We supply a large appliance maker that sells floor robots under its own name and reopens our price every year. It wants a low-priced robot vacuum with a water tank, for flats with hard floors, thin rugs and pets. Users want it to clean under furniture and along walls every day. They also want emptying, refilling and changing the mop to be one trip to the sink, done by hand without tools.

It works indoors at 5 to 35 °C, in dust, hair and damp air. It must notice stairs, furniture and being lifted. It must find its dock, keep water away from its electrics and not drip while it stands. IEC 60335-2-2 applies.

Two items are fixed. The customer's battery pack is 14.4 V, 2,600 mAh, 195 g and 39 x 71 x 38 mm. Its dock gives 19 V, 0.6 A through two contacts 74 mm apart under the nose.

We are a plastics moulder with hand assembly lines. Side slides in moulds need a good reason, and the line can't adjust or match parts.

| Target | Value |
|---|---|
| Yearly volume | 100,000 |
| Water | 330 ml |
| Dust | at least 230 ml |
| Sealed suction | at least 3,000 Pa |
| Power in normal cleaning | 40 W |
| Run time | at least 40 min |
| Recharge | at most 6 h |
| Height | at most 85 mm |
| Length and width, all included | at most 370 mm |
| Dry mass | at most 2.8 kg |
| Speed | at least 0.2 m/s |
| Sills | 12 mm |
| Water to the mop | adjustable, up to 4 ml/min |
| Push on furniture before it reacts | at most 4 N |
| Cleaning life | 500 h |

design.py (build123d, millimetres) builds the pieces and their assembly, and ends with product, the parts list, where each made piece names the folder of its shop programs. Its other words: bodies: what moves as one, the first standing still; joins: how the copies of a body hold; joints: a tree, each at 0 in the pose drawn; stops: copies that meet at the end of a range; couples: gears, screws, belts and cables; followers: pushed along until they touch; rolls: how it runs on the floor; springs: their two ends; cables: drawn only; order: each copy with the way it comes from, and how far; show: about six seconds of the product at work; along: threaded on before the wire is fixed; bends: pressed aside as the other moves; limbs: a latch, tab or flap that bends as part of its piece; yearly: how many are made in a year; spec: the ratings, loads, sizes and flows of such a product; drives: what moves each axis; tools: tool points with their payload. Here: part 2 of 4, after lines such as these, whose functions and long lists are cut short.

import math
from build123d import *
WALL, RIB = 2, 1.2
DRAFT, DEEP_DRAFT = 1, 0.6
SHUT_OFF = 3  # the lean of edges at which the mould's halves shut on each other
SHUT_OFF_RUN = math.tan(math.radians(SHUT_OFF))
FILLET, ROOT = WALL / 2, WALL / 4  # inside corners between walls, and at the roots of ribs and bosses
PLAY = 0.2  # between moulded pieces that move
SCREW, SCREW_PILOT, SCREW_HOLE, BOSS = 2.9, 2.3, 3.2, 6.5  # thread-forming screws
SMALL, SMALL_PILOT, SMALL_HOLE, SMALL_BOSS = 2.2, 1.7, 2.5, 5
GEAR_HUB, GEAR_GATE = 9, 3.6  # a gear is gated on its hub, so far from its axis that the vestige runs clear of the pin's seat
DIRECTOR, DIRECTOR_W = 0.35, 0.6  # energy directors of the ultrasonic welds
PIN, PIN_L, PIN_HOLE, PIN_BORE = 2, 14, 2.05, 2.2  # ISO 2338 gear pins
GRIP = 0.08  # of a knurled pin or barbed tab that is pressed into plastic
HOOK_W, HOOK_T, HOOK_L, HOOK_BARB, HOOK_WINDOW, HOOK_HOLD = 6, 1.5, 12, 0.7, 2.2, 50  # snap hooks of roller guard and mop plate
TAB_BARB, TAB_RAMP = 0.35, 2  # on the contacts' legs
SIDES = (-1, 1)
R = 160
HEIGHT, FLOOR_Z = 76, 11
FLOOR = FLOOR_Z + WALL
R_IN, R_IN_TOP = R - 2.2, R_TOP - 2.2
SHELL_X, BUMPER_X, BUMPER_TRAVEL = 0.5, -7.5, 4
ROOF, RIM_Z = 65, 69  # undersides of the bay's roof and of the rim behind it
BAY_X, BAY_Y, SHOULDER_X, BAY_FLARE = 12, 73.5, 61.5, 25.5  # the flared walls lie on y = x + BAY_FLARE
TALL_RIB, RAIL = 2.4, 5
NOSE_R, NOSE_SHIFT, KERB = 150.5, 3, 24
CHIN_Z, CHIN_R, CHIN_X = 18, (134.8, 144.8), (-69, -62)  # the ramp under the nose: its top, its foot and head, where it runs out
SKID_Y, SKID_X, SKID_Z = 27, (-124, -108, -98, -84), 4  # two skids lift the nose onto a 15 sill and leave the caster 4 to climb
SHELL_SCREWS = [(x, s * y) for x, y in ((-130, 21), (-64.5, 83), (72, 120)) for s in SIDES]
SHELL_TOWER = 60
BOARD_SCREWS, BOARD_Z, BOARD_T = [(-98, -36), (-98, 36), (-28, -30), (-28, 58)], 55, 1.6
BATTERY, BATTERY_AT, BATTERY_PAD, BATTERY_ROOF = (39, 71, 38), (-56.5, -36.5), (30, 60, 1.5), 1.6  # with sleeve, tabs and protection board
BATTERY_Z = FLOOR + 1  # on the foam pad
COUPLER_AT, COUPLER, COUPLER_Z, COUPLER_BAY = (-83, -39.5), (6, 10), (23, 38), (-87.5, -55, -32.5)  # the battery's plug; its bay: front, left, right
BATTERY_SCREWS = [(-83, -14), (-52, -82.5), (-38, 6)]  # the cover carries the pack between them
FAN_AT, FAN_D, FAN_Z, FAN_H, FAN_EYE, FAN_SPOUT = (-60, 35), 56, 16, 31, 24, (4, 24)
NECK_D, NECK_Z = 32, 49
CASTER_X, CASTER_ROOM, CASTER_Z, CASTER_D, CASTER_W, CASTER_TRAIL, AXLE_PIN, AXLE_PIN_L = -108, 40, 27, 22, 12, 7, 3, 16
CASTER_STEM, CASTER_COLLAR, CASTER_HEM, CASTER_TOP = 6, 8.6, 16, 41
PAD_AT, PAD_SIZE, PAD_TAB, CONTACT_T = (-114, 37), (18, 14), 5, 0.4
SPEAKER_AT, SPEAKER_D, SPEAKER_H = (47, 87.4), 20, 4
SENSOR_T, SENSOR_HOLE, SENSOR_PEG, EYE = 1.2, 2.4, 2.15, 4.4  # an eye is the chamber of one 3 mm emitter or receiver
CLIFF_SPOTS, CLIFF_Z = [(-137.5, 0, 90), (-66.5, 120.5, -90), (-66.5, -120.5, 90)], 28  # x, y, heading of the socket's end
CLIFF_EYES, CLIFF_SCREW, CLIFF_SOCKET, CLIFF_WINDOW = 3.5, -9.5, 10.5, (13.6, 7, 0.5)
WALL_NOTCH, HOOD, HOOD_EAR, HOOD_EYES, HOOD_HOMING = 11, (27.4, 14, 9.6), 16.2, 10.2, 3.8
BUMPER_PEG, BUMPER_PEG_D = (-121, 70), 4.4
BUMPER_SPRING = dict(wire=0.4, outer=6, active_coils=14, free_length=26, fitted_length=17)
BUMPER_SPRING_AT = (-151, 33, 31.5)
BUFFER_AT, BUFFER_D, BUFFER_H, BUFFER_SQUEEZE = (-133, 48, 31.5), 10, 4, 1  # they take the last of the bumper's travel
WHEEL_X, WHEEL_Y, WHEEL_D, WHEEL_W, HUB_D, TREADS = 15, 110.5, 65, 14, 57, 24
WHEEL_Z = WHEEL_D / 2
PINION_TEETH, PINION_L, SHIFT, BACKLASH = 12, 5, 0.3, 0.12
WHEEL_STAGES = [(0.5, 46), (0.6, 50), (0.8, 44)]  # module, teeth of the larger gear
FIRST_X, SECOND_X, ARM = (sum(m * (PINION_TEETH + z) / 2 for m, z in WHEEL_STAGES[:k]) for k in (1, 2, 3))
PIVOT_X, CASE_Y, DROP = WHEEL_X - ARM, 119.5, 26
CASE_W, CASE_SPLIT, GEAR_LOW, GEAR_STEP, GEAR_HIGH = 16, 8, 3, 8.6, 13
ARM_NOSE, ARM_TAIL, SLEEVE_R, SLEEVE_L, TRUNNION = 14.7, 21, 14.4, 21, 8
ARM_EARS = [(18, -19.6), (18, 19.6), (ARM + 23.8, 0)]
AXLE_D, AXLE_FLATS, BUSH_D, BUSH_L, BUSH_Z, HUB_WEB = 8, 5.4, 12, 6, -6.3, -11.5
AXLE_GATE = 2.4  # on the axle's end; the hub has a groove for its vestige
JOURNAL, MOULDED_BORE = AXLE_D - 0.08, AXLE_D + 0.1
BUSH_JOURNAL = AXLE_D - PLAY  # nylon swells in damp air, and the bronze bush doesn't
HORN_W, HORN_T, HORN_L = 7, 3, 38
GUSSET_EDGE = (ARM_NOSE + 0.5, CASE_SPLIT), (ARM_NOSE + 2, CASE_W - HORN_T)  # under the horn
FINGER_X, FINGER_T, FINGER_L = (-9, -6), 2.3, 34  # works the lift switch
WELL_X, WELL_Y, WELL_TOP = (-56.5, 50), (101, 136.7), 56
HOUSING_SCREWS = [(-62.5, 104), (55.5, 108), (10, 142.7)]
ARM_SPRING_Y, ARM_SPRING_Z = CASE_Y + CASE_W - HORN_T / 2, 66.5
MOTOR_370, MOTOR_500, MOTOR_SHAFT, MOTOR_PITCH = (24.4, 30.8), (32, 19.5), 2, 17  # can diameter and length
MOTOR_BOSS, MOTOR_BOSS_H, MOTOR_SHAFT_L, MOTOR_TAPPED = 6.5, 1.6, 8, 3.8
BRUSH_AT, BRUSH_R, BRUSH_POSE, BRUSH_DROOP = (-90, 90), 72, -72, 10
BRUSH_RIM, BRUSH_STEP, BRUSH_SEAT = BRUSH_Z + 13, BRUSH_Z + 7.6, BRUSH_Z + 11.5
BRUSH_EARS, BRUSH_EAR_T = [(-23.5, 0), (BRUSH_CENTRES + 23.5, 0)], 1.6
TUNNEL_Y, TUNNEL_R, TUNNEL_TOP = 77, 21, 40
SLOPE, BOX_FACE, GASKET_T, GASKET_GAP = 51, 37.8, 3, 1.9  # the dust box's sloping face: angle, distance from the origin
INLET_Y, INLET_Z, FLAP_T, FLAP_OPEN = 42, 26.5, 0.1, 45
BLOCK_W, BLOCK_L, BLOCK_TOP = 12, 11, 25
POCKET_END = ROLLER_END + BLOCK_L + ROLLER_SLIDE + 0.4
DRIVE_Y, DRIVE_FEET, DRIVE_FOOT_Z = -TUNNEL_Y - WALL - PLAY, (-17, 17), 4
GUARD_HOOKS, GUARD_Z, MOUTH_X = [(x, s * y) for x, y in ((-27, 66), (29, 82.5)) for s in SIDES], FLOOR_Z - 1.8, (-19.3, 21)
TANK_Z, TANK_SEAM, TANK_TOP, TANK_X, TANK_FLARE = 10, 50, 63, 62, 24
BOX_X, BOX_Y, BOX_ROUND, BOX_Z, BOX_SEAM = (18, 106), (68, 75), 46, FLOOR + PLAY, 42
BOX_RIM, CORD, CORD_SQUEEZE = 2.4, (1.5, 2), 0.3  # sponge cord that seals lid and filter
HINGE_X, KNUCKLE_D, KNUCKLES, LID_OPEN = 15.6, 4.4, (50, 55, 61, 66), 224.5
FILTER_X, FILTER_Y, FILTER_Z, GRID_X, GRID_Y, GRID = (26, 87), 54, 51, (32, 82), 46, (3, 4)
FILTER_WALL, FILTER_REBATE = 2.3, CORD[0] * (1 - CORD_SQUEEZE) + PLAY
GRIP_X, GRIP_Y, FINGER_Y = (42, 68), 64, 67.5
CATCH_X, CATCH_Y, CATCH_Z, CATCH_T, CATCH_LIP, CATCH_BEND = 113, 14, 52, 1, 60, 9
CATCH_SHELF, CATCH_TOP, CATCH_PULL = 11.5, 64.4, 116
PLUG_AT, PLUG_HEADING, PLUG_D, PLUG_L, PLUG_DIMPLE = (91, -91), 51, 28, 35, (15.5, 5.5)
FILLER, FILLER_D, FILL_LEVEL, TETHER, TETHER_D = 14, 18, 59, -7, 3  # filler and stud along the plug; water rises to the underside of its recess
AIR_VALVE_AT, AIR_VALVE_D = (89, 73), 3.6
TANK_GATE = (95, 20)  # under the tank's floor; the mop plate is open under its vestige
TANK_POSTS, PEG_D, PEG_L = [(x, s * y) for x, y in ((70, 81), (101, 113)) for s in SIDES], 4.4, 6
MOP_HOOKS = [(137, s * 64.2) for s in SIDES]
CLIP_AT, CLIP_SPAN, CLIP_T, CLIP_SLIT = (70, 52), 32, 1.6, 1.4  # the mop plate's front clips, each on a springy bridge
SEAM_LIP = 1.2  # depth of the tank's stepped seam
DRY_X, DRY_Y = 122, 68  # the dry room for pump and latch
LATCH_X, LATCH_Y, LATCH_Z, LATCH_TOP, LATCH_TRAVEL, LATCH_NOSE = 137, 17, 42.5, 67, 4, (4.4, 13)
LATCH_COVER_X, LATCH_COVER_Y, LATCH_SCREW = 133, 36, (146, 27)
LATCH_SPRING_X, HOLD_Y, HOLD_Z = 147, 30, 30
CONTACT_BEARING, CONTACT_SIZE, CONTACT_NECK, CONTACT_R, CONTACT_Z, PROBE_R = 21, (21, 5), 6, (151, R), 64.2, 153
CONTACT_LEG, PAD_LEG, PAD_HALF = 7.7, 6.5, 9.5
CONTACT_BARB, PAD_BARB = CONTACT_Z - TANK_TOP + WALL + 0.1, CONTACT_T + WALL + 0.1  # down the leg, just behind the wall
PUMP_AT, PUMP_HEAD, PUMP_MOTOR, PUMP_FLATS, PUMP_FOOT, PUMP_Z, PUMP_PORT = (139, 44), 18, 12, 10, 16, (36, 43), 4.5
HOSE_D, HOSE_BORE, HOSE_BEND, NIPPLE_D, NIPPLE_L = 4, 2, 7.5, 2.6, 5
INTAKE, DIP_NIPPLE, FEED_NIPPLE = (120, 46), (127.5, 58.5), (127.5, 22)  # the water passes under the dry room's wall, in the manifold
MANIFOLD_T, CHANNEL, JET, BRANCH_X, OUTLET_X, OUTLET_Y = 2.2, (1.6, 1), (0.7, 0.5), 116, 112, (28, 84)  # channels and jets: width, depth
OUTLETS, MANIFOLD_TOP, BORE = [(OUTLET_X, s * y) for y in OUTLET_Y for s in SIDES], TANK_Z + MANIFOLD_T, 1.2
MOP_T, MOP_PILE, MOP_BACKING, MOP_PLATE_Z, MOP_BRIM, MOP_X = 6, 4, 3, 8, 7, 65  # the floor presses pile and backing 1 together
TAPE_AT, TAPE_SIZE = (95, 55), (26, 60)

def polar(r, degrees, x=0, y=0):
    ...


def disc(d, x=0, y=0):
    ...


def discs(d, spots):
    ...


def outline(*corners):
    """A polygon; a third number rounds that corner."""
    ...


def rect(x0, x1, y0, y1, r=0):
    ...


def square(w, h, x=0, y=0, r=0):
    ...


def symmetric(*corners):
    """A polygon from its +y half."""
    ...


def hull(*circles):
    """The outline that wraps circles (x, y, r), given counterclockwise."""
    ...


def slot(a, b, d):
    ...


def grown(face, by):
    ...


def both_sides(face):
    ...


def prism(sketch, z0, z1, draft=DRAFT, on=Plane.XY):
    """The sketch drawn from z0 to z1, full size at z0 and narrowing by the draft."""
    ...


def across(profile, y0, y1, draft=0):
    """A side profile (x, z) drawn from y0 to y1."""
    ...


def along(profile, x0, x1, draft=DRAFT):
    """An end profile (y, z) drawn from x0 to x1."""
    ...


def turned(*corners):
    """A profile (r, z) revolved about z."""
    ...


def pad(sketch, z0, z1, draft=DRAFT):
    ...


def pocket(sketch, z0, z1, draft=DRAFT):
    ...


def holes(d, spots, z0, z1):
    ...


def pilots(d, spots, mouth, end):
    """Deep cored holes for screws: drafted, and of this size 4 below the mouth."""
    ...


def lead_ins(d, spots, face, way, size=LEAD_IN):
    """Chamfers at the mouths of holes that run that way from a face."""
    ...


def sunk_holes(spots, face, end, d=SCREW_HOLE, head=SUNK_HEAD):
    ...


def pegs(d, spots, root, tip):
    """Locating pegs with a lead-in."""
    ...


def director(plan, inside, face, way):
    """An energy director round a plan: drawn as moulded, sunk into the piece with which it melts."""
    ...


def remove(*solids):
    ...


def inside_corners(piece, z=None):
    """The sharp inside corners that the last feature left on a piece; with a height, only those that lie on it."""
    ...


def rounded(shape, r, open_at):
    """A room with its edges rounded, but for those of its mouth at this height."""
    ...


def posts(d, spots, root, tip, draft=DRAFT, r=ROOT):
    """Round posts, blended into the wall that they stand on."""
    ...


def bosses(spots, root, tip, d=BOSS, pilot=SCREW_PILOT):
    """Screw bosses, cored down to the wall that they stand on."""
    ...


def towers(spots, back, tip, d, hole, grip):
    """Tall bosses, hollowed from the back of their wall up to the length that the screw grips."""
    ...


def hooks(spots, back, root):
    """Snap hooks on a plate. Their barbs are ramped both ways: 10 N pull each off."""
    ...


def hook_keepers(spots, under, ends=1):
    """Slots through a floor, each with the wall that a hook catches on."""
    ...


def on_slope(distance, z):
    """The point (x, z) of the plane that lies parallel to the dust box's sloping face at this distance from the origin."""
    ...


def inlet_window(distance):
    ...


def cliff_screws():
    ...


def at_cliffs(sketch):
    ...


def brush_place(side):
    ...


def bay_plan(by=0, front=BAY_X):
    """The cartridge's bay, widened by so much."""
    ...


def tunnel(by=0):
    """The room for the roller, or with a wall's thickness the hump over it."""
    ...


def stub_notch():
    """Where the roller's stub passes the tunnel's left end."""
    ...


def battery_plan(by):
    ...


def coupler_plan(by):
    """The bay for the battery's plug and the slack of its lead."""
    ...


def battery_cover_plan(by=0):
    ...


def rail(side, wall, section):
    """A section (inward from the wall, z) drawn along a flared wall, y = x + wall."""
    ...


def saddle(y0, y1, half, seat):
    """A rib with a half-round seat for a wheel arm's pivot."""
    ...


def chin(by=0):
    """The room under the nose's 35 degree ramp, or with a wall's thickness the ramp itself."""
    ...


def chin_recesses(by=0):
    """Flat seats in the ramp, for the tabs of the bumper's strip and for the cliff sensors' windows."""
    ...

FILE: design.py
def make_chassis():
    nose = disc(2 * NOSE_R, NOSE_SHIFT)
    plan = (nose & rect(-R, SHELL_X + 1, -R, R)) + (disc(2 * (R + 9)) & rect(SHELL_X + 1, 2 * R, -2 * R, 2 * R))
    plan -= bay_plan() & rect(SHOULDER_X, 2 * R, -2 * R, 2 * R)
    kerb_gaps = both_sides(rect(-73, -38, 100, R)) + rect(SHELL_X, R + 9, -R, R)
    (sx, sy, sz), (ax, ay, az), (px, py), (fan_x, fan_y) = BUMPER_SPRING_AT, BUFFER_AT, BUMPER_PEG, FAN_AT
    seat_x, shelf, battery_top = sx + BUMPER_SPRING["fitted_length"], CHIN_Z + WALL, BATTERY_Z + BATTERY[2]
    with BuildPart() as chassis:
        pad(plan, FLOOR_Z, FLOOR, 0)
        add((chin(WALL) + prism(chin_recesses(1.6), FLOOR, shelf).solids()) & prism(nose, FLOOR, KERB, 0))
        pad((nose - grown(nose, -1.6)) - kerb_gaps, FLOOR, KERB, DEEP_DRAFT)
        fillet(inside_corners(chassis).filter_by(lambda edge: edge.length > 30 and edge.geom_type == GeomType.CIRCLE and edge.radius < NOSE_R - 1), 0.8)
        # bay walls, the rails that carry the tank, the ramp that lifts the dust box's heel, and the hump over the roller
        ledge = outline((-1, FLOOR_Z), (RAIL, FLOOR_Z), (RAIL, FLOOR - 1), (RAIL - 1.5, FLOOR), (-1, FLOOR))
        add([rail(side, BAY_FLARE, ledge).solid() & prism(disc(2 * (R + 9)) & rect(SHOULDER_X - 1, R, -R, R), FLOOR_Z, FLOOR, 0).solid() for side in SIDES])
        remove(across(outline((SHOULDER_X - 4.2, FLOOR), (SHOULDER_X, FLOOR - 1.5), (SHOULDER_X, FLOOR)), 1 - BAY_Y, BAY_Y - 1))
        add([tunnel(WALL), prism((bay_plan(TALL_RIB) - bay_plan()) & disc(2 * R), FLOOR, ROOF, DEEP_DRAFT)])
        corners = inside_corners(chassis).filter_by(lambda edge: abs(edge.center().Y - DRIVE_Y) > 0.5)  # the roller's gear case stands in that one
        fillet(corners.filter_by(lambda edge: abs(edge.center().X - BAY_X) > 0.5 and abs(edge.center().X - SHOULDER_X) > 0.1), FILLET)  # these are narrow ledges
        add(turned((0, 0), (R_IN - PLAY, 0), (R_IN - PLAY, FLOOR), (R_IN - PLAY - 0.6, ROOF), (0, ROOF)), mode=Mode.INTERSECT)
        pad(rect(-BLOCK_W / 2 - WALL - 0.3, BLOCK_W / 2 + WALL + 0.3, TUNNEL_Y - 1, POCKET_END + WALL), FLOOR, BLOCK_TOP + WALL)
        fillet(inside_corners(chassis), FILLET)
        remove(tunnel(), stub_notch())
        pocket(rect(-BLOCK_W / 2 - 0.3, BLOCK_W / 2 + 0.3, TUNNEL_Y - 1, POCKET_END), FLOOR_Z, BLOCK_TOP)
        pocket(inlet_window(BOX_FACE - GASKET_GAP), TUNNEL_TOP, FLOOR + 1)
        # wheel wells and saddles; the slot for the roller's gear case, and the corners that locate its feet
        for side in SIDES:
            inner, outer = sorted(side * y for y in (WELL_Y[0] - WALL, WELL_Y[0])), sorted(side * y for y in (WELL_Y[1], WELL_Y[1] + WALL))
            add([*saddle(*inner, SLEEVE_R - 0.5, SLEEVE_R).solids(), *saddle(*outer, TRUNNION / 2 - 0.2, TRUNNION / 2 + 0.15).solids()])
        pocket(both_sides(rect(PIVOT_X + 2, WELL_X[1] - 0.5, WELL_Y[0] + 0.3, WELL_Y[1] - 0.3, 2)), FLOOR_Z, FLOOR, 0)
        pocket(rect(-10.5, 10.5, -WELL_Y[0] - 2, DRIVE_Y + PLAY), FLOOR_Z, FLOOR, 0)
        for x in DRIVE_FEET:
            corner = rect(*sorted((x, x + math.copysign(BOSS / 2 + 1.8, x))), DRIVE_Y - CASE_SPLIT - 1.8, DRIVE_Y + 0.5)
            pad(corner - square(BOSS + PLAY, CASE_SPLIT + 1.2, x, DRIVE_Y - CASE_SPLIT / 2 + 0.5), FLOOR, FLOOR + 2.5, 8)
        # battery pocket, caster socket, rings for fan and speaker, posts that clock the fan's spout
        pad(battery_cover_plan(WALL), FLOOR, FLOOR + WALL)
        pad(battery_plan(WALL + 0.7), FLOOR + WALL, battery_top + BATTERY_ROOF, DEEP_DRAFT)
        pad(coupler_plan(WALL + 1), FLOOR + WALL, COUPLER_Z[1] + WALL, DEEP_DRAFT)
        fillet(inside_corners(chassis).filter_by(lambda edge: edge.center().Z > FLOOR + 2 * WALL), FILLET)
        pocket(battery_cover_plan(PLAY), FLOOR_Z, FLOOR, 0)
        remove(rounded(prism(battery_plan(0.8), FLOOR, battery_top, DEEP_DRAFT), 0.8, FLOOR))
        pocket(coupler_plan(0.9), FLOOR, COUPLER_Z[1], DEEP_DRAFT)
        pocket(square(COUPLER[0] + PLAY, COUPLER[1] + PLAY, *COUPLER_AT), COUPLER_Z[1], COUPLER_Z[1] + WALL, 0)
        pad(discs(BOSS, BATTERY_SCREWS), FLOOR + WALL, FLOOR + 9.5)
        pilots(SCREW_PILOT, BATTERY_SCREWS, FLOOR, FLOOR + 8.2)
        posts(CASTER_ROOM + 2 * WALL, [(CASTER_X, 0)], FLOOR, CASTER_Z + WALL, r=FILLET)
        remove(rounded(prism(disc(CASTER_ROOM, CASTER_X), FLOOR_Z, CASTER_Z), FILLET, FLOOR_Z))
        posts(CASTER_STEM + 4, [(CASTER_X, 0)], CASTER_Z + WALL, CASTER_TOP, r=FILLET)
        pocket(disc(CASTER_STEM + PLAY, CASTER_X), CASTER_Z, CASTER_TOP, DEEP_DRAFT)
        posts(FAN_D + 7.4, [FAN_AT], FLOOR, FLOOR + 8)
        remove(rounded(prism(disc(FAN_D + 4.3, *FAN_AT), FLOOR + 8, FLOOR), ROOT, FLOOR + 8))
        stops = [rect(fan_x + x - 1, fan_x + x + 1, fan_y + y, fan_y + y + 5) for x, y in ((FAN_SPOUT[0] - 1.1, 30.3), (FAN_SPOUT[1] + 1.1, 26))]
        pad(Sketch(stops), FLOOR, FAN_Z + 19, DEEP_DRAFT)
        pad(disc(SPEAKER_D + 2.6, *SPEAKER_AT) - disc(SPEAKER_D + PLAY, *SPEAKER_AT), FLOOR, FLOOR + 3)
        holes(3, [SPEAKER_AT] + [polar(5.5, 60 * k, *SPEAKER_AT) for k in range(6)], FLOOR_Z, FLOOR)
        # bumper: flared cradles for its springs, anvils for its buffers, and the slots that guide it
        cradle = symmetric((seat_x - 7, 6), (seat_x - 3, 5), (seat_x + WALL, 5)) - symmetric((seat_x - 7, 4.2), (seat_x - 3, 3.2), (seat_x, 3.2))
        pad(both_sides(Pos(0, sy) * cradle), FLOOR, sz + 4, DEEP_DRAFT)
        pad(both_sides(rect(seat_x - 4, seat_x + 0.5, sy - 0.8, sy + 0.8)), FLOOR, sz - 3.1, DEEP_DRAFT)
        anvil = rect(ax - 0.2, ax + 2.4, ay - 6, ay + 6) + [rect(ax - BUFFER_H + BUFFER_SQUEEZE - 0.2, ax + 9, ay + y - 1.1, ay + y + 1.1) for y in (-6.6, 6.6)]
        pad(both_sides(anvil), FLOOR, az + BUFFER_D / 2 + 0.5, DEEP_DRAFT)
        pocket(both_sides(rect(px - BUMPER_PEG_D / 2, px + BUMPER_PEG_D / 2 + BUMPER_TRAVEL + 1, py - BUMPER_PEG_D / 2 - 0.3, py + BUMPER_PEG_D / 2 + 0.3)), CHIN_Z, shelf, 0)
        # cliff sensors' holders, with a chamber for each eye; charge pads
        pad(at_cliffs(square(2 * CLIFF_EYES + EYE + 3, EYE + 3, r=1)), shelf, CLIFF_Z)
        pad(discs(SMALL_BOSS + 0.4, cliff_screws()), FLOOR, CLIFF_Z)
        pilots(SMALL_PILOT, cliff_screws(), CLIFF_Z, shelf)
        pocket(at_cliffs(Sketch([square(EYE, EYE, s * CLIFF_EYES) for s in SIDES])), CLIFF_Z, CHIN_Z, DEEP_DRAFT)
        pegs(1.6, [spot[:2] for spot in CLIFF_SPOTS], CLIFF_Z, CLIFF_Z + 2)
        pocket(Sketch([square(1.2, PAD_TAB - GRIP, PAD_AT[0] + e * (PAD_SIZE[0] / 2 + 0.4), s * PAD_AT[1]) for e in SIDES for s in SIDES]), FLOOR_Z, FLOOR, 0)
        # screws and hooks
        towers(SHELL_SCREWS, FLOOR_Z, SHELL_TOWER, 10.6, SCREW_HOLE, WALL)
        towers(BOARD_SCREWS, FLOOR_Z, BOARD_Z, 8, SCREW_PILOT, 8.5)
        bosses([tuple((brush_place(s) * Pos(*ear)).position)[:2] for s in SIDES for ear in BRUSH_EARS], FLOOR, BRUSH_RIM - BRUSH_EAR_T)
        holes(AXLE_D + 4.4, [(BRUSH_AT[0], s * BRUSH_AT[1]) for s in SIDES], FLOOR_Z, shelf)
        hook_keepers(GUARD_HOOKS, FLOOR_Z, ends=2)  # the front ones join the roller's hump
        sunk_holes([(x, s * y) for x, y in HOUSING_SCREWS for s in SIDES] + [(x, DRIVE_Y - DRIVE_FOOT_Z) for x in DRIVE_FEET], FLOOR_Z, FLOOR)
        # the ramp under the nose, and the skids beside the caster
        remove(chin())
        pocket(chin_recesses(), FLOOR_Z, CHIN_Z)
        a, b, c, d = SKID_X
        skid = outline((a, FLOOR_Z), (b, SKID_Z, 10), (c, SKID_Z, 10), (d, FLOOR_Z))
        add(across(skid, -R, R) & prism(both_sides(rect(a - 1, d + 1, SKID_Y - 1.1, SKID_Y + 1.1)), FLOOR_Z, 0))
        fillet(inside_corners(chassis, FLOOR_Z).filter_by(Axis.X), ROOT)
    return chassis.part


def make_battery_cover():
    with BuildPart() as cover:
        pad(battery_cover_plan(), FLOOR, FLOOR_Z)
        sunk_holes(BATTERY_SCREWS, FLOOR_Z, FLOOR)
    return cover.part


def battery_pad_plan():
    return square(*BATTERY_PAD[:2], r=3)


def make_battery_pad():
    with BuildPart() as foam:
        pad(battery_pad_plan(), 0, BATTERY_PAD[2], 0)
    return foam.part


def cliff_window_plan():
    return square(*CLIFF_WINDOW[:2], r=1)


def make_cliff_window():
    with BuildPart() as window:
        pad(cliff_window_plan(), 0, CLIFF_WINDOW[2], 0)
    return window.part


def hood_front():
    """The room ahead of a hood's face, which leans, because the mould shuts off on it across the chambers' mouths."""
    y, low = -HOOD[1] / 2, -HOOD[2]
    return along(outline((y - WALL, 0), (y, 0), (y + HOOD[2] * SHUT_OFF_RUN, low), (y - WALL, low)), -HOOD_EAR, HOOD_EAR, 0)


def hood_chambers():
    """Emitter and receiver each look out through a slit too narrow to see the window's glare; the homing receivers stand either side of a shield."""
    front, back, floor = -HOOD[1] / 2 - 1, HOOD[1] / 2 - RIB, RIB - HOOD[2]
    eyes = [rect(s * HOOD_EYES - EYE / 2, s * HOOD_EYES + EYE / 2, -1.8, back) + rect(s * HOOD_EYES - 1.2, s * HOOD_EYES + 1.2, front, 0) for s in SIDES]
    homing = [rect(s * HOOD_HOMING - 2.9, s * HOOD_HOMING + 2.9, front, back) for s in SIDES]
    return prism(Sketch([face for chamber in eyes + homing for face in chamber.faces()]), 0, floor, DEEP_DRAFT) - hood_front()


def make_wall_hood():
    """It hangs under the wall board, which closes its chambers."""
    ears = [(s * HOOD_EAR, 0) for s in SIDES]
    with BuildPart() as hood:
        pad(square(*HOOD[:2]), 0, -HOOD[2], DEEP_DRAFT)
        pad(slot(*ears, SMALL_BOSS + 0.4), 0, -WALL)
        fillet(inside_corners(hood), ROOT)
        remove(hood_front(), hood_chambers())
        fillet(inside_corners(hood), RIB / 2)
        holes(SENSOR_HOLE, ears, 0, -WALL)
    return hood.part


def make_fan_mount():
    with BuildPart() as mount:
        pad(disc(FAN_D + 4.4), FLOOR, FAN_Z + 8, 0)
        chamfer(mount.faces().sort_by(Axis.Z)[0].edges(), 0.8)
        pocket(disc(FAN_D - 0.4), FAN_Z + 8, FAN_Z, 0)
        pocket(disc(FAN_D - 12), FLOOR, FAN_Z, 0)
    return mount.part


def fan_gasket_plan():
    return disc(NECK_D - 1) - disc(FAN_EYE + 0.4)


def roof_gasket_plan():
    return rect(GRID_X[0] - 4, GRID_X[1] + 4, -GRID_Y - 4, GRID_Y + 4, 5) - rect(*GRID_X, -GRID_Y, GRID_Y, 2)


def inlet_gasket_plan():
    return square(21.5, 2 * INLET_Y + 8, r=3) - square(14.5, 2 * INLET_Y, r=1)


def make_fan_gasket():
    with BuildPart() as gasket:
        pad(fan_gasket_plan(), 0, GASKET_T, 0)
    return gasket.part


def make_roof_gasket():
    with BuildPart() as gasket:
        pad(roof_gasket_plan(), 0, GASKET_T, 0)
    return gasket.part


def make_inlet_gasket():
    with BuildPart() as gasket:
        pad(inlet_gasket_plan(), 0, GASKET_T, 0)
    return gasket.part


# ---------------------------------------------------------------- cartridge
def box_plan(by=0):
    plan = symmetric((BOX_X[0], BOX_Y[0], 4), (BOX_X[1], BOX_Y[1], BOX_ROUND))
    return grown(plan, by) if by else plan


def tank_plan(by=0, front=TANK_X):
    """The tank's outline with the dust box's notch filled, widened by so much."""
    flare = TANK_FLARE + by * math.sqrt(2)
    return symmetric((front - by, front - by + flare), (R + 20, R + 20 + flare)) & disc(2 * (R + by))


def water_plan(by=0):
    return tank_plan(by - WALL) - box_plan(WALL + 0.6 - by) - rect(DRY_X + by, R + 9, by - DRY_Y - WALL, DRY_Y + WALL - by)


def dry_plan():
    return tank_plan(-WALL) & rect(DRY_X + WALL, R, -DRY_Y, DRY_Y)


def tank_notch():
    """Where the dust box stands on the tank's shelf."""
    return rounded(prism(box_plan(0.7), TANK_SEAM, TANK_Z + WALL, DEEP_DRAFT), FILLET, TANK_SEAM)


def tank_front(by=0):
    """The room ahead of the tank's front faces, or of their inside. They lean back below the seam, where the mould shuts off across the notch"""
    x = TANK_X + by
    return across(outline((0, TANK_SEAM), (x, TANK_SEAM), (x + TANK_SEAM * SHUT_OFF_RUN, 0), (0, 0)), -R, R)


def latch_mouth(z):
    """The gap for the thumb in the rear wall, from the seam to this height; its edges lean for the mould's shut-off"""
    return prism(rect(R - 4, R + 3, -LATCH_Y - 1, LATCH_Y + 1), TANK_SEAM, z, SHUT_OFF)


def latch_well(play):
    """The wall round the latch; it shuts off the pump's room from the latch's opening."""
    guide = LATCH_Y + 0.3
    return (rect(LATCH_X - WALL, R, -guide - 1.8, guide + 1.8) - rect(LATCH_X - PLAY - play, R, -guide - play, guide + play)) & tank_plan(-1)


def manifold_plan(by=0):
    lane = rect(OUTLET_X - 2.5 - by, BRANCH_X + 3 + by, -OUTLET_Y[1] - 3 - by, OUTLET_Y[1] + 3 + by, 2 + by)
    return lane + rect(OUTLET_X, DIP_NIPPLE[0] + 3.2 + by, -3.2 - by, DIP_NIPPLE[1] + 3.2 + by, 2 + by)


def intake_plan(by=0):
    return slot(INTAKE, DIP_NIPPLE, CHANNEL[0] + 2 * by)


def feed_plan(by=0):
    """From the pump to the middle, and from there equally far to each side."""
    w, (x, y), fork = CHANNEL[0] / 2 + by, FEED_NIPPLE, sum(OUTLET_Y) / 2
    runs = [rect(BRANCH_X, x + w, -w, w), rect(x - w, x + w, 0, y + w), *both_sides(rect(OUTLET_X - JET[0] / 2, BRANCH_X, fork - w, fork + w)).faces()]
    return rect(BRANCH_X - w, BRANCH_X + w, -fork - w, fork + w) + runs


def jet_plan(by=0):
    """Four equal jets, 28 long: each drops 145 Pa at the pump's 5 ml/min, five times what a tilt of one degree does."""
    w = JET[0] / 2 + by
    return both_sides(rect(OUTLET_X - w, OUTLET_X + w, OUTLET_Y[0] - w, OUTLET_Y[1] + w))


def pump_plan(play=0):
    """The pump's motor, whose flats keep it from turning."""
    return disc(PUMP_MOTOR + play) & square(PUMP_FLATS + play, 2 * PUMP_MOTOR)


def make_tank():
    floor, nipples, (clip_x, clip_y) = TANK_Z + WALL, [DIP_NIPPLE, FEED_NIPPLE], CLIP_AT
    weld_ribs = lambda w: Sketch([square(30, w, 80, y) for y in (-40, 0, 40)])
    with BuildPart() as tank:
        pad(tank_plan(), TANK_SEAM, TANK_Z, DEEP_DRAFT)
        remove(tank_notch(), tank_front())
        remove(prism(water_plan(), TANK_SEAM, floor, DEEP_DRAFT) - tank_front(WALL))
        fillet(inside_corners(tank), FILLET)
        pocket(water_plan(1), TANK_SEAM, TANK_SEAM - SEAM_LIP, 0)  # the step on which the top's lip is welded
        hump = prism(rect(LATCH_X - WALL - 0.3, R + 3, -HOLD_Y - WALL, HOLD_Y + WALL), floor, HOLD_Z + WALL)  # over the finger hold
        remove(prism(dry_plan(), TANK_SEAM, floor, DEEP_DRAFT) - hump)
        fillet(inside_corners(tank), FILLET)
        pad(weld_ribs(RIB + 0.4), floor, BOX_Z)  # under the dust box, each with its energy director
        pad(weld_ribs(DIRECTOR_W), BOX_Z, BOX_Z + DIRECTOR, 35)
        post_x, post_y = TANK_POSTS[1]
        ties = both_sides(square(post_x - TANK_X - 3, PEG_D + 1.6, (post_x + TANK_X + 3) / 2, post_y))  # the front posts are joined to the wall
        pad(ties + discs(PEG_D + 3.2, TANK_POSTS).faces(), floor, TANK_Z + PEG_L + 0.5 + WALL, DEEP_DRAFT)
        for side in SIDES:  # rebates that ride on the bay's rails
            add(rail(side, TANK_FLARE, rect(1, RAIL + WALL - 0.4, floor, BOX_Z + WALL)).solid() & prism(tank_plan(-1, TANK_X + WALL) - box_plan(1.7), floor, BOX_Z + WALL, 0).solid())
            remove(rail(side, TANK_FLARE, outline((-1, TANK_Z), (RAIL - 0.3, TANK_Z), (RAIL - 0.4, BOX_Z), (-1, BOX_Z))))
        # finger hold under the latch; the latch's well, with its lower stop and its drains
        remove(rounded(prism(rect(LATCH_X, R + 3, -HOLD_Y, HOLD_Y, 2), TANK_Z, HOLD_Z), FILLET, TANK_Z))
        pad(latch_well(0) & rect(LATCH_X - WALL + PLAY, R, -R, R), HOLD_Z + WALL, TANK_SEAM, DEEP_DRAFT)
        fillet(inside_corners(tank, HOLD_Z + WALL).sort_by(Axis.X)[1:], 0.8)
        pad(both_sides(square(10, RIB, LATCH_SPRING_X, 11)) + disc(12, LATCH_SPRING_X) - disc(8.8, LATCH_SPRING_X), HOLD_Z + WALL, LATCH_Z - LATCH_TRAVEL)
        holes(3, [(LATCH_SPRING_X, y) for y in (-14.5, 0, 14.5)], HOLD_Z, HOLD_Z + WALL)
        remove(latch_mouth(LATCH_Z + 0.5))
        # raised floor over the manifold, with the intake and the two hose nipples
        pad(manifold_plan(WALL + 0.1), floor, MANIFOLD_TOP + WALL)
        gate_relief = square(1.6, 3.2, manifold_plan().bounding_box().max.X, 0)
        pocket(manifold_plan(0.15) + gate_relief, TANK_Z, MANIFOLD_TOP)
        pegs(NIPPLE_D, nipples, MANIFOLD_TOP + WALL, MANIFOLD_TOP + WALL + NIPPLE_L + 1)
        holes(BORE, nipples, MANIFOLD_TOP, TANK_SEAM)
        holes(CHANNEL[0], [INTAKE], MANIFOLD_TOP, MANIFOLD_TOP + WALL)
        # the pump stands clear of the floor, in a socket that is open at both ends
        cheeks = (disc(PUMP_MOTOR + 3.6) & square(2 * PUMP_MOTOR, 9)) - pump_plan(0.1)
        pad(Pos(*PUMP_AT) * cheeks, floor, PUMP_FOOT + 5, DEEP_DRAFT)
        pad(square(PUMP_FLATS + 2, 1.6, *PUMP_AT), floor, PUMP_FOOT)
        # what takes the mop plate's hooks, clips and pegs; the hooks' slots drain the pump's room
        hook_keepers(MOP_HOOKS, TANK_Z)
        pocket(both_sides(rect(clip_x - 0.1, clip_x + CLIP_T + 0.9, clip_y - HOOK_W / 2 - PLAY, clip_y + HOOK_W / 2 + PLAY)), TANK_Z, floor, 0)
        pocket(both_sides(rect(clip_x - CLIP_SLIT, clip_x, clip_y - HOOK_W / 2 - PLAY, clip_y + HOOK_W / 2 + PLAY)), floor, TANK_Z + 1.1, 0)
        pocket(discs(PEG_D, TANK_POSTS), TANK_Z, TANK_Z + PEG_L + 0.5, DEEP_DRAFT)
    return tank.part


def plug_place():
    return Pos(*PLUG_AT) * Rot(0, 0, PLUG_HEADING)


def latch_cover_plan(by=0):
    return rect(LATCH_COVER_X - by, R + 9, -LATCH_COVER_Y - by, LATCH_COVER_Y + by, 6 + by)


def latch_opening():
    return prism(rect(LATCH_X - 0.5, R - 2, -LATCH_Y - 0.5, LATCH_Y + 0.5), TANK_SEAM, TANK_TOP - WALL) + latch_mouth(TANK_TOP - WALL)


def catch_recess():
    """Where the dust lid's catch hooks under a lip."""
    return along(rect(-CATCH_Y - 2, CATCH_Y + 2, CATCH_Z - 0.7, CATCH_LIP), BOX_X[1] - 1, CATCH_X + 3.3, DEEP_DRAFT)


def make_tank_top():
    under = TANK_TOP - WALL
    recess = plug_place() * slot((0, 0), (PLUG_L - 5, 0), PLUG_D + 2)
    filler, tether = (tuple((plug_place() * Pos(x, 0)).position)[:2] for x in (FILLER, TETHER))
    screws = [(LATCH_SCREW[0], s * LATCH_SCREW[1]) for s in SIDES]
    inside = tank_plan(-1) - box_plan(1.7)
    with BuildPart() as top:
        pad(tank_plan() - box_plan(0.7), TANK_SEAM, TANK_TOP)
        chamfer(top.faces().sort_by(Axis.Z)[-1].edges(), 0.7)
        for room in (water_plan(), dry_plan()):
            pocket(room, TANK_SEAM, under)
            fillet(inside_corners(top), FILLET)
        pad(grown(recess, WALL) & inside, under, under - WALL)
        pocket(recess, TANK_TOP, under)
        holes(FILLER_D, [filler], under, FILL_LEVEL)
        holes(TETHER_D, [tether], under, under - WALL)
        holes(AIR_VALVE_D, [AIR_VALVE_AT], TANK_TOP, under)
        pad(discs(PEG_D + 2.6, TANK_POSTS), under, TANK_SEAM)
        pocket(discs(PEG_D - 0.4, TANK_POSTS), TANK_TOP, TANK_SEAM + WALL)
        for side in SIDES:  # ribs that stiffen its wall under the horn
            for wall in (Rot(0, 0, side * 36) * Pos(R, 0), Pos(84, side * (84 + TANK_FLARE)) * Rot(0, 0, side * 135)):
                pad(wall * rect(-WALL - 2.4, -1, -0.7, 0.7), under, TANK_SEAM)
        pad(square(5, WALL, PUMP_AT[0] + PUMP_HEAD / 2 - 2.5, PUMP_AT[1]), under, PUMP_Z[1] + 0.1, DEEP_DRAFT)  # holds the pump down
        # recess and lip for the dust lid's catch
        pad(rect(BOX_X[1], DRY_X + 1, -CATCH_Y - 4, CATCH_Y + 4) & inside, under, under - WALL)
        pad(rect(BOX_X[1], CATCH_X + 5.1, -CATCH_Y - 3.8, CATCH_Y + 3.8) & inside, under - WALL, TANK_SEAM)
        pocket(rect(BOX_X[1] - 1, DRY_X, -CATCH_Y - 2, CATCH_Y + 2, 1), TANK_TOP, under)
        pocket(rect(BOX_X[1] - 1, CATCH_X + CATCH_T + 0.3, -CATCH_Y - 1.9, CATCH_Y + 1.9), under, CATCH_Z + 1)
        remove(catch_recess())
        # seat of the latch cover, opening for the latch
        pad(latch_cover_plan(WALL) & inside, under, under - WALL)
        pad(discs(SMALL_BOSS, screws), under - WALL, under - 7.5)
        pad(latch_well(0.1), under - WALL, TANK_SEAM, DEEP_DRAFT)
        pocket(latch_cover_plan(PLAY), TANK_TOP, under)
        holes(SMALL_PILOT, screws, under, under - 6.5)
        remove(latch_opening())
        # seats and slots of the pump contacts
        for side in SIDES:
            turn = Rot(0, 0, side * CONTACT_BEARING)
            pad(turn * rect(CONTACT_R[0] + 0.6, R - 1.2, -CONTACT_NECK / 2, CONTACT_NECK / 2), TANK_TOP, CONTACT_Z - CONTACT_T)
            pocket(turn * rect(CONTACT_R[0] - 1, CONTACT_R[0] + 0.2, (GRIP - CONTACT_NECK) / 2, (CONTACT_NECK - GRIP) / 2), TANK_TOP, under, 0)
        # the lip that enters the tank's step all round the water, with its energy director
        pad(water_plan(0.9) - water_plan(), TANK_SEAM, TANK_SEAM - SEAM_LIP, 0)
        director(water_plan, 0.15, TANK_SEAM - SEAM_LIP, -1)
    return top.part


def make_fill_plug():
    under, r, stopper, stud = TANK_TOP - WALL, PLUG_D / 2, FILLER_D / 2 + 0.4, TETHER_D / 2 + 0.25
    with BuildPart() as plug:
        pad(disc(PLUG_D) + outline((0, -r), (PLUG_L, -r, 4), (PLUG_L, r, 4), (0, r)), under, TANK_TOP, 0)
        with Locations((FILLER, 0)):  # the stopper, with a bead under the recess's floor
            add(turned((0, under), (stopper, under), (stopper, FILL_LEVEL), (stopper + 0.3, FILL_LEVEL - 0.5), (stopper - 1.2, FILL_LEVEL - 2.5), (0, FILL_LEVEL - 2.5)))
        pocket(disc(FILLER_D - 4, FILLER), FILL_LEVEL - 2.5, under)
        pocket(disc(3, *PLUG_DIMPLE), TANK_TOP, TANK_TOP - 0.4, 45)
        with Locations((TETHER, 0)):  # the stud that keeps it on the tank
            add(turned((0, under), (stud, under), (stud, under - WALL), (stud + 0.4, under - WALL - 0.2), (0.8, under - 4.5), (0, under - 4.5)))
    return plug.part


def make_latch():
    top = TANK_TOP - WALL
    plan = rect(LATCH_X, R, -LATCH_Y, LATCH_Y) & disc(2 * (R - WALL - 0.7))
    nose_x, nose_y = LATCH_X + LATCH_NOSE[0], LATCH_NOSE[1]
    with BuildPart() as latch:
        pad(plan, LATCH_Z, top, DEEP_DRAFT)
        pocket(rect(nose_x, R + 3, WALL - LATCH_Y, LATCH_Y - WALL), top, LATCH_Z + 2.6)
        fillet(inside_corners(latch), 0.8)
        remove(Solid.make_sphere(30, Plane((LATCH_SPRING_X + 1.5, 0, LATCH_Z + 31.8))) & prism(disc(13, LATCH_SPRING_X + 1.5), top, LATCH_Z).solid())  # thumb dish
        pocket(rect(LATCH_X + 1.4, nose_x - 1.2, WALL - LATCH_Y, LATCH_Y - WALL), LATCH_Z, top - 1.6, DEEP_DRAFT)  # cored from below
        # the catch; its ramp starts level with the tank's top, so the bay's roof presses it down even if the tank comes in high
        pad(rect(LATCH_X + PLAY, nose_x, -nose_y, nose_y), top, LATCH_TOP)
        remove(across(outline((LATCH_X, TANK_TOP - 0.3), (nose_x - 0.5, LATCH_TOP + 0.1), (LATCH_X, LATCH_TOP + 0.1)), -LATCH_Y, LATCH_Y))
    return latch.part


def make_latch_cover():
    under, nose_x = TANK_TOP - WALL, LATCH_X + LATCH_NOSE[0]
    screws = [(LATCH_SCREW[0], s * LATCH_SCREW[1]) for s in SIDES]
    with BuildPart() as cover:
        pad(latch_cover_plan() & disc(2 * (R - 0.3)), under, TANK_TOP)
        pocket(rect(nose_x + 2.2, R + 3, 1 - LATCH_Y, LATCH_Y - 1, 1), TANK_TOP, under)
        pocket(rect(LATCH_X - PLAY, nose_x + PLAY, -LATCH_NOSE[1] - 0.4, LATCH_NOSE[1] + 0.4), TANK_TOP, under)
        pocket(discs(6, screws), TANK_TOP, under + 1.1)
        holes(SMALL_HOLE, screws, under, TANK_TOP)
    return cover.part


def below_slope(distance):
    return across(outline(on_slope(distance, 0), on_slope(distance, BOX_SEAM + 5), (-20, BOX_SEAM + 5), (-20, 0)), -R, R)


def box_room():
    return rounded(prism(box_plan(-BOX_RIM), BOX_SEAM, BOX_Z + WALL) - below_slope(BOX_FACE + WALL), FILLET, BOX_SEAM)


def hinge_holes(d):
    return Part([across(disc(d, HINGE_X, BOX_SEAM), s * (KNUCKLES[0] + 1), s * BOX_Y[0]).solid() for s in SIDES])


def make_dust_box():
    r = KNUCKLE_D / 2
    knuckle = disc(KNUCKLE_D, HINGE_X, BOX_SEAM) + rect(HINGE_X, BOX_X[0] + 0.5, BOX_SEAM - r, BOX_SEAM)
    with BuildPart() as box:
        pad(box_plan(), BOX_SEAM, BOX_Z)
        heel = on_slope(BOX_FACE, BOX_Z)[0]
        remove(below_slope(BOX_FACE), box_room(), across(outline((heel - 3, BOX_Z), (heel + 3, BOX_Z), (heel - 3, BOX_Z + 1.6)), -R, R))  # the heel leads in
        pocket(inlet_window(BOX_FACE), BOX_Z + 3, BOX_SEAM - 5)
        add([across(knuckle, s * a, s * b).solid() for s in SIDES for a, b in (KNUCKLES[:2], KNUCKLES[2:])])
        remove(hinge_holes(PIN - GRIP))
        pocket(box_plan(CORD[0] - BOX_RIM), BOX_SEAM, BOX_SEAM - CORD[1] * (1 - CORD_SQUEEZE), 0)  # the seal's rebate
    return box.part


def cord(plan, inside, z):
    with BuildPart() as seal:
        pad(plan(inside + CORD[0]) - plan(inside), z, z + CORD[1], 0)
    return seal.part


def make_lid_seal():
    return cord(box_plan, -BOX_RIM, BOX_SEAM - CORD[1] * (1 - CORD_SQUEEZE))


def make_filter_seal():
    return cord(filter_plan, -FILTER_REBATE, FILTER_Z + 0.5)


def flap_plan():
    return square(20, 2 * INLET_Y + 6, -2.5, 0, 2)


def make_inlet_flap():
    with BuildPart() as flap:
        pad(flap_plan(), 0, FLAP_T, 0)
    return flap.part


def filter_plan(by=0):
    return rect(FILTER_X[0] - by, FILTER_X[1] + by, -FILTER_Y - by, FILTER_Y + by, 4 + by)


def grid_plan(bar):
    """The openings between the bars over the filter."""
    w, h = (GRID_X[1] - GRID_X[0] + bar) / GRID[0], (2 * GRID_Y + bar) / GRID[1]
    return Sketch([rect(GRID_X[0] + i * w, GRID_X[0] + (i + 1) * w - bar, j * h - GRID_Y, (j + 1) * h - GRID_Y - bar) for i in range(GRID[0]) for j in range(GRID[1])])


def catch_profile():
    """Once a hand has pressed the lid onto its seal, the barb catches 0.25 under the tank's lip; a finger presses the lip above it forward, and lifts by it."""
    x, z, back, lip = CATCH_X, CATCH_Z, CATCH_X + CATCH_T, CATCH_LIP - 0.25
    barb = (back, lip - 2.8), (back + 0.9, lip - 0.5), (back + 0.9, lip), (back, lip)
    pull = (back, CATCH_TOP - 1.4), (CATCH_PULL, CATCH_TOP - 1.3, 0.4), (CATCH_PULL, CATCH_TOP, 0.7), (x - 0.07, CATCH_TOP, 0.7)
    return outline((x - PLAY, z), (back, z), *barb, *pull)


def catch_stops():
    """The tab's ends meet these two ribs before it is bent too far."""
    stop = CATCH_X - (TANK_TOP - 1 - CATCH_Z - CATCH_T) * math.tan(math.radians(CATCH_BEND)) - PLAY
    return both_sides(rect(BOX_X[1] - 1.5, stop, CATCH_SHELF + 1.1, CATCH_Y + 0.3))

def make_dust_lid():
    """It swings right over, until its top edge lies on the box's sloping face."""
    under, r = TANK_TOP - WALL, KNUCKLE_D / 2
    knuckle = disc(KNUCKLE_D, HINGE_X, BOX_SEAM) + rect(HINGE_X, BOX_X[0] + 1, BOX_SEAM, BOX_SEAM + r)
    with BuildPart() as lid:
        pad(box_plan(), BOX_SEAM, TANK_TOP)
        chamfer(lid.faces().sort_by(Axis.Z)[-1].edges(), 1)  # leads in under the roof gasket
        pocket(box_plan(-BOX_RIM), BOX_SEAM, under)
        fillet(inside_corners(lid), FILLET)
        # the filter's well, with finger recesses and stiffening ribs
        pad(filter_plan(1.6), under, FILTER_Z - 1.6)
        fillet(inside_corners(lid), FILLET)
        pad(both_sides(rect(GRIP_X[0] - 1.6, GRIP_X[1] + 1.6, FILTER_Y, BOX_Y[1])) & box_plan(-1), under, TANK_TOP - 5.6)
        pad(Sketch([rect(BOX_X[0] + 1, FILTER_X[0] - 1, y - 0.75, y + 0.75) for y in range(-36, 37, 18)]), under, FILTER_Z + 2)
        pocket(filter_plan(), TANK_TOP, FILTER_Z)
        fillet(inside_corners(lid), 0.8)
        pocket(both_sides(rect(*GRIP_X, FILTER_Y - 1, FINGER_Y, 1)), TANK_TOP, TANK_TOP - 4)
        pocket(grid_plan(2), FILTER_Z, FILTER_Z - 1.6)
        # the catch: shelf and tab bend together
        shelf = outline((BOX_X[1] - 1, CATCH_Z + CATCH_T + 0.4), (BOX_X[1] - 1, CATCH_Z), (CATCH_X + 0.1, CATCH_Z), (CATCH_X + 0.1, CATCH_Z + CATCH_T))
        add([across(shelf, -CATCH_SHELF, CATCH_SHELF).solid(), across(catch_profile(), -CATCH_Y, CATCH_Y).solid()])
        pad(catch_stops(), CATCH_Z, TANK_TOP - 1, DEEP_DRAFT)
        add([across(knuckle, s * (KNUCKLES[1] + 0.3), s * (KNUCKLES[2] - 0.3)).solid() for s in SIDES])
        remove(hinge_holes(PIN_BORE))
    return lid.part


def make_filter_frame():
    top = TANK_TOP
    with BuildPart() as frame:
        pad(filter_plan(-PLAY), top, FILTER_Z)
        pocket(filter_plan(1) - filter_plan(-FILTER_REBATE), FILTER_Z, FILTER_Z + CORD[1] + 0.5, 0)  # for its seal
        pad(both_sides(rect(GRIP_X[0] + 1.5, GRIP_X[1] - 1.5, FILTER_Y - 1, GRIP_Y - 3, 1)), top, top - 1.6)  # lifting tabs, ridged
        pocket(both_sides(Sketch([rect(GRIP_X[0] + 3, GRIP_X[1] - 3, y, y + 1.2) for y in (FILTER_Y + 1, FILTER_Y + 4)])), top, top - 0.4, 30)
        pocket(filter_plan(-FILTER_WALL), FILTER_Z, top - 1.2)
        pocket(grid_plan(1), top, top - 1.2, 0)
    return frame.part


def make_manifold():
    """Welded in under the tank's floor, which closes its channels; its spouts touch the cloth, which wicks the water away."""
    with BuildPart() as manifold:
        pad(manifold_plan(), MANIFOLD_TOP, TANK_Z)
        pad(discs(4.2, OUTLETS), TANK_Z, MOP_T - PLAY, 8)
        pocket(jet_plan(), MANIFOLD_TOP, MANIFOLD_TOP - JET[1], 0)
        pocket(Sketch([feed_plan().face(), intake_plan()]), MANIFOLD_TOP, MANIFOLD_TOP - CHANNEL[1], 0)
        holes(BORE, OUTLETS, MANIFOLD_TOP, 0)
        director(intake_plan, 0.4, MANIFOLD_TOP, 1)
        director(lambda by: feed_plan(by) + jet_plan(by).faces(), 0.4, MANIFOLD_TOP, 1)
    return manifold.part


def make_mop_plate():
    x, y = CLIP_AT
    clip = outline((x, TANK_Z), (x + CLIP_T, TANK_Z), (x + CLIP_T, TANK_Z + 3), (x + 0.3, TANK_Z + 3), (x - HOOK_BARB, TANK_Z + 1.8), (x - HOOK_BARB, TANK_Z + 1.65), (x, TANK_Z + 1.05))
    slits = Sketch([square(CLIP_SLIT, CLIP_SPAN, x + (CLIP_T + s * (CLIP_T + CLIP_SLIT)) / 2, y) for s in SIDES])
    with BuildPart() as plate:
        pad(tank_plan(-0.5, MOP_X), TANK_Z, MOP_T + PLAY)
        pocket(tank_plan(-2.1, MOP_X), MOP_T + PLAY, MOP_PLATE_Z)
        hooks(MOP_HOOKS, MOP_PLATE_Z, TANK_Z)
        pocket(both_sides(slits), TANK_Z, MOP_PLATE_Z, 0)
        add([across(clip, s * (y - HOOK_W / 2), s * (y + HOOK_W / 2)).solid() for s in SIDES])  # 12 N pull each off
        pad(discs(PEG_D - 0.15, TANK_POSTS), TANK_Z, TANK_Z + PEG_L, DEEP_DRAFT)  # they take the pad's drag
        pocket(discs(2, TANK_POSTS), MOP_PLATE_Z, TANK_Z + PEG_L - 1.5)
        holes(5, [*OUTLETS, TANK_GATE], TANK_Z, MOP_PLATE_Z)
    return plate.part


def mop_plan(brim=MOP_BRIM):
    plan = (tank_plan(brim, MOP_X + MOP_BRIM) & bay_plan(brim - 5)).face()
    return plan.fillet_2d(8, [v for v in plan.vertices() if abs(v.Y) > BOX_Y[1]])


def make_mop_pad():
    with BuildPart() as mop:
        pad(mop_plan(), 0, MOP_PILE, 0)
    return mop.part


def make_mop_backing():
    with BuildPart() as backing:
        pad(mop_plan(MOP_BRIM - 1), 0, MOP_BACKING, 0)
    return backing.part


def tape_plan():
    return square(*TAPE_SIZE, r=3)


def make_mop_tape():  # hook and loop
    with BuildPart() as tape:
        pad(tape_plan(), 0, MOP_PLATE_Z - MOP_T, 0)
    return tape.part


def channel(x0, x1, leg, t=CONTACT_T):
    """Side view of a U bent from strip: the legs hang from z = 0, their inner faces at x0 and x1."""
    return outline((x0 - t, -leg), (x1 + t, -leg), (x1 + t, 0, 2 * t), (x0 - t, 0, 2 * t)) - outline((x0, -leg - 1), (x1, -leg - 1), (x1, -t, t), (x0, -t, t))


def barbs(width, drop):
    """End view of the barbs on a leg; they bite behind the wall that it is pushed through."""
    return outline((-width / 2 - TAB_BARB, -drop), (width / 2 + TAB_BARB, -drop), (width / 2, -drop - TAB_RAMP), (-width / 2, -drop - TAB_RAMP))


def make_pump_contact():
    x0, x1 = CONTACT_R
    w, h = CONTACT_SIZE
    with BuildPart() as contact:
        add(across(channel(x0, x1, CONTACT_LEG), -CONTACT_NECK / 2, CONTACT_NECK / 2))
        add(along(rect(-w / 2, w / 2, -CONTACT_LEG, h - CONTACT_LEG, 0.5), x1, x1 + CONTACT_T, 0))
        add(along(barbs(CONTACT_NECK, CONTACT_BARB), x0 - CONTACT_T, x0, 0))
    return contact.part


def make_charge_pad():
    with BuildPart() as charge:
        add(across(channel(-PAD_HALF, PAD_HALF, PAD_LEG), -PAD_TAB / 2, PAD_TAB / 2))
        pad(square(PAD_SIZE[0] - 1, PAD_SIZE[1], r=1.5), 0, -CONTACT_T, 0)
        add([along(barbs(PAD_TAB, PAD_BARB), s * PAD_HALF, s * (PAD_HALF + CONTACT_T), 0).solid() for s in SIDES])
    return charge.part


# ---------------------------------------------------------------- gears
def gear_plan(module, teeth, shift):
    """Involute teeth of 20 degrees, one of them on +x."""
    pitch, pressure = module * teeth / 2, math.radians(20)
    base, root, tip = pitch * math.cos(pressure), pitch - (1.25 - shift) * module, pitch + (1 + shift) * module
    involute = lambda a: math.tan(a) - a
    thick = module * (math.pi / 2 + 2 * shift * math.tan(pressure)) - BACKLASH * module
    half = lambda r: math.degrees(thick / (2 * pitch) + involute(pressure) - involute(math.acos(min(1, base / r))))
    radii, edges = (root, (root + tip) / 2, tip), []
    for k in range(teeth):
        middle = 360 * k / teeth
        up, down = ([polar(r, middle + s * half(r)) for r in radii] for s in SIDES)
        following = polar(root, middle + 360 / teeth - half(root))
        edges += [Edge.make_three_point_arc(*up), Edge.make_line(up[2], down[2]), Edge.make_three_point_arc(*down[::-1]), Edge.make_line(down[0], following)]
    return Face(Wire(edges))


def meshed(turn, teeth, heading, other_teeth):
    """The turn of a gear that lies on this heading from a gear with that turn."""
    return heading + 180 + (180 - (turn - heading) * teeth) / other_teeth


def cluster(wheel, wheel_z, pinion_module, pinion_z, hub_z, bore=PIN_BORE, shift=-SHIFT):
    """A large gear and a pinion in one, running on a pin."""
    with BuildPart() as gear:
        pad(gear_plan(*wheel, shift), *wheel_z, 0)
        pad(gear_plan(pinion_module, PINION_TEETH, SHIFT), *pinion_z, 0)
        pad(disc(GEAR_HUB), *hub_z, 0)
        holes(bore, [(0, 0)], 0, BRUSH_RIM)
    return gear.part


def make_pinion():
    with BuildPart() as pinion:
        pad(gear_plan(WHEEL_STAGES[0][0], PINION_TEETH, SHIFT), 0, PINION_L, 0)
        holes(MOTOR_SHAFT - 0.06, [(0, 0)], 0, PINION_L)  # on the shaft's knurl
        lead_ins(MOTOR_SHAFT - 0.06, [(0, 0)], 0, 1, 0.3)
    return pinion.part


def make_first_gear():
    return cluster(WHEEL_STAGES[0], (GEAR_LOW + 0.5, 7), WHEEL_STAGES[1][0], (7, GEAR_HIGH), (GEAR_LOW, GEAR_LOW + 0.5))


def make_second_gear():
    return cluster(WHEEL_STAGES[1], (GEAR_STEP, GEAR_HIGH - 1), WHEEL_STAGES[2][0], (GEAR_LOW, GEAR_STEP), (GEAR_HIGH - 1, GEAR_HIGH))


def axle_end(play=0):
    return disc(AXLE_D - 0.4 + play) & square(AXLE_D + 1, AXLE_FLATS + play)


def make_axle_gear():
    top = GEAR_STEP - 0.6
    with BuildPart() as gear:
        pad(gear_plan(*WHEEL_STAGES[2], -SHIFT), GEAR_LOW, top, 0)
        pocket(disc(28) - disc(AXLE_D + 2), top, GEAR_LOW + 2.4)
        pad(disc(BUSH_JOURNAL), BUSH_Z - 0.4, GEAR_LOW, 0)  # both journals are straight, formed in polished sleeves
        pad(disc(JOURNAL), GEAR_LOW, CASE_W - WALL - 0.6, 0)
        pad(disc(AXLE_D + 0.6), GEAR_LOW, BUSH_Z + BUSH_L + 0.4)
        pad(disc(JOURNAL), CASE_W - WALL - 0.6, CASE_W - WALL - PLAY, 45)
        pad(axle_end(), BUSH_Z - 0.4, HUB_WEB)
        pocket(disc(4.4), CASE_W - WALL, -1)
        pilots(SCREW_PILOT, [(0, 0)], HUB_WEB, 0)
    return gear.part


# ---------------------------------------------------------------- wheel modules
# A gear case is built on its motor's face: z along the shaft, x toward the rear.
def case_half(plan, ears, pins, cover, r=FILLET):
    """The tray of a gear case or of its cover, with its lip, screw ears and pin seats."""
    back, floor, seat = (CASE_W, CASE_W - WALL, GEAR_HIGH + PLAY) if cover else (0, WALL, GEAR_LOW - PLAY)
    pad(plan(0), CASE_SPLIT, back)
    tabs = [slot(ear, tuple(plan(-1).outer_wire().closest_points(Vertex(*ear, 0))[0])[:2], SMALL_BOSS) for ear in ears]
    pad(Sketch(tabs), CASE_SPLIT, CASE_SPLIT + 2.5 if cover else 0.5)
    remove(rounded(prism(plan(-WALL), CASE_SPLIT, floor), r, CASE_SPLIT))
    if cover:
        pocket(plan(-0.95), CASE_SPLIT, CASE_SPLIT + 1.1, 0)
    else:
        pad(plan(-1.05) - plan(-WALL), CASE_SPLIT, CASE_SPLIT + 1, 0)
    pad(discs(4.6, pins), floor, seat)
    holes(PIN_HOLE, pins, seat, back + (-0.95 if cover else 0.95))
    lead_ins(PIN_HOLE, pins, seat, 1 if cover else -1)
    holes(SMALL_HOLE if cover else SMALL_PILOT, ears, CASE_SPLIT, back)


def motor_seat(at, turn, screw, z0, z1):
    holes(MOTOR_BOSS + 0.1, [at], z0, z1)
    holes(screw + 0.3, motor_screws(at, turn), z0, z1)


def motor_screws(at, turn):
    return [polar(s * MOTOR_PITCH / 2, turn, *at) for s in SIDES]


def arm_plan(by):
    return hull((0, 0, ARM_NOSE + by), (ARM, 0, ARM_TAIL + by))


ARM_PINS = [(FIRST_X, 0), (SECOND_X, 0)]


def make_gear_case():
    with BuildPart() as case:
        case_half(arm_plan, ARM_EARS, ARM_PINS, cover=False)
        pad(disc(2 * SLEEVE_R) - disc(MOTOR_370[0] + 0.3), 0, -SLEEVE_L, 0.7)  # the inner pivot, round the motor
        fillet(inside_corners(case, 0).filter_by(GeomType.CIRCLE).sort_by(SortBy.RADIUS)[0], 0.8)
        pad(both_sides(rect(-1, 1, SLEEVE_R - 1, SLEEVE_R + 1.8)), CASE_SPLIT, WELL_Y[0] + 0.5 - CASE_Y, DEEP_DRAFT)  # its shoulders
        pad(disc(BUSH_D + 4, ARM), 0, BUSH_Z)
        fillet(inside_corners(case), ROOT)
        pad(disc(BUSH_D + 2, ARM), WALL, GEAR_LOW - PLAY)
        holes(BUSH_D - 0.09, [(ARM, 0)], BUSH_Z, BUSH_Z + BUSH_L)  # the bush lies between this shoulder and the hub
        lead_ins(BUSH_D - 0.09, [(ARM, 0)], BUSH_Z, 1)
        holes(AXLE_D + 1, [(ARM, 0)], BUSH_Z, GEAR_LOW)
        motor_seat((0, 0), 90, 3, 0, WALL)
    return case.part


def gear_cover(side):
    hook = ARM_SPRING_Z - WHEEL_Z
    horn = rect(-HORN_W / 2, HORN_W / 2, ARM_NOSE - 1.5, HORN_L) - disc(2, 0, hook)  # with the spring's eye
    with BuildPart() as cover:
        case_half(arm_plan, ARM_EARS, ARM_PINS, cover=True)
        pad(disc(AXLE_D + 3.4, ARM) - disc(MOULDED_BORE, ARM), CASE_W - WALL, CASE_W - WALL - 3, 0)
        pad(horn, CASE_W - HORN_T, CASE_W, 0)
        pad(rect(*FINGER_X, 0, FINGER_L) - arm_plan(-0.6), CASE_SPLIT, CASE_SPLIT + FINGER_T, 0)
        gusset = outline((ARM_NOSE - 1, CASE_SPLIT), *GUSSET_EDGE, (ARM_NOSE - 1, CASE_W - HORN_T))
        add(along(gusset, -HORN_W / 2, HORN_W / 2, 0) - prism(arm_plan(-0.6), 0, CASE_W, 0))
        pad(disc(TRUNNION + 5), CASE_W, CASE_W + 0.7)
        pad(disc(TRUNNION), CASE_W + 0.7, CASE_W + 3.6, 0)  # the outer pivot
        pocket(disc(TRUNNION - 3.6), CASE_W - WALL, CASE_W + 2)
        pocket(slot((0, ARM_NOSE - 1), (0, hook - 3), HORN_W - 3), CASE_W, CASE_W - 1.4)
        if side > 0:
            mirror(about=Plane.XZ, mode=Mode.REPLACE)
    return cover.part


def make_left_gear_cover():
    return gear_cover(-1)


def make_right_gear_cover():
    return gear_cover(1)


def make_wheel_hub():
    inner, outer = WHEEL_Y - WHEEL_W / 2 - CASE_Y, WHEEL_Y + WHEEL_W / 2 - CASE_Y
    web = HUB_WEB - WALL
    with BuildPart() as hub:
        pad(disc(HUB_D), web, inner)
        pad(disc(HUB_D), web, outer)
        for mouth, floor in ((inner, web), (outer, HUB_WEB)):
            pocket(disc(HUB_D - 2 * WALL - 0.4), mouth, floor)
            fillet(inside_corners(hub), FILLET)
        pad(disc(AXLE_D + 4.4), HUB_WEB, BUSH_Z - 0.4)
        fillet(inside_corners(hub), FILLET)
        with PolarLocations(0, 6):
            pad(rect(AXLE_D / 2 + 1, HUB_D / 2 - 1.5, -0.7, 0.7), HUB_WEB, BUSH_Z - 1)
        fillet(inside_corners(hub), ROOT)
        pocket(axle_end(0.1), BUSH_Z, HUB_WEB)
        pocket(slot((-AXLE_GATE, 0), (AXLE_GATE, 0), 2.2), HUB_WEB, HUB_WEB - 0.6, 0)
        holes(SCREW_HOLE, [(0, 0)], web, HUB_WEB)
    return hub.part
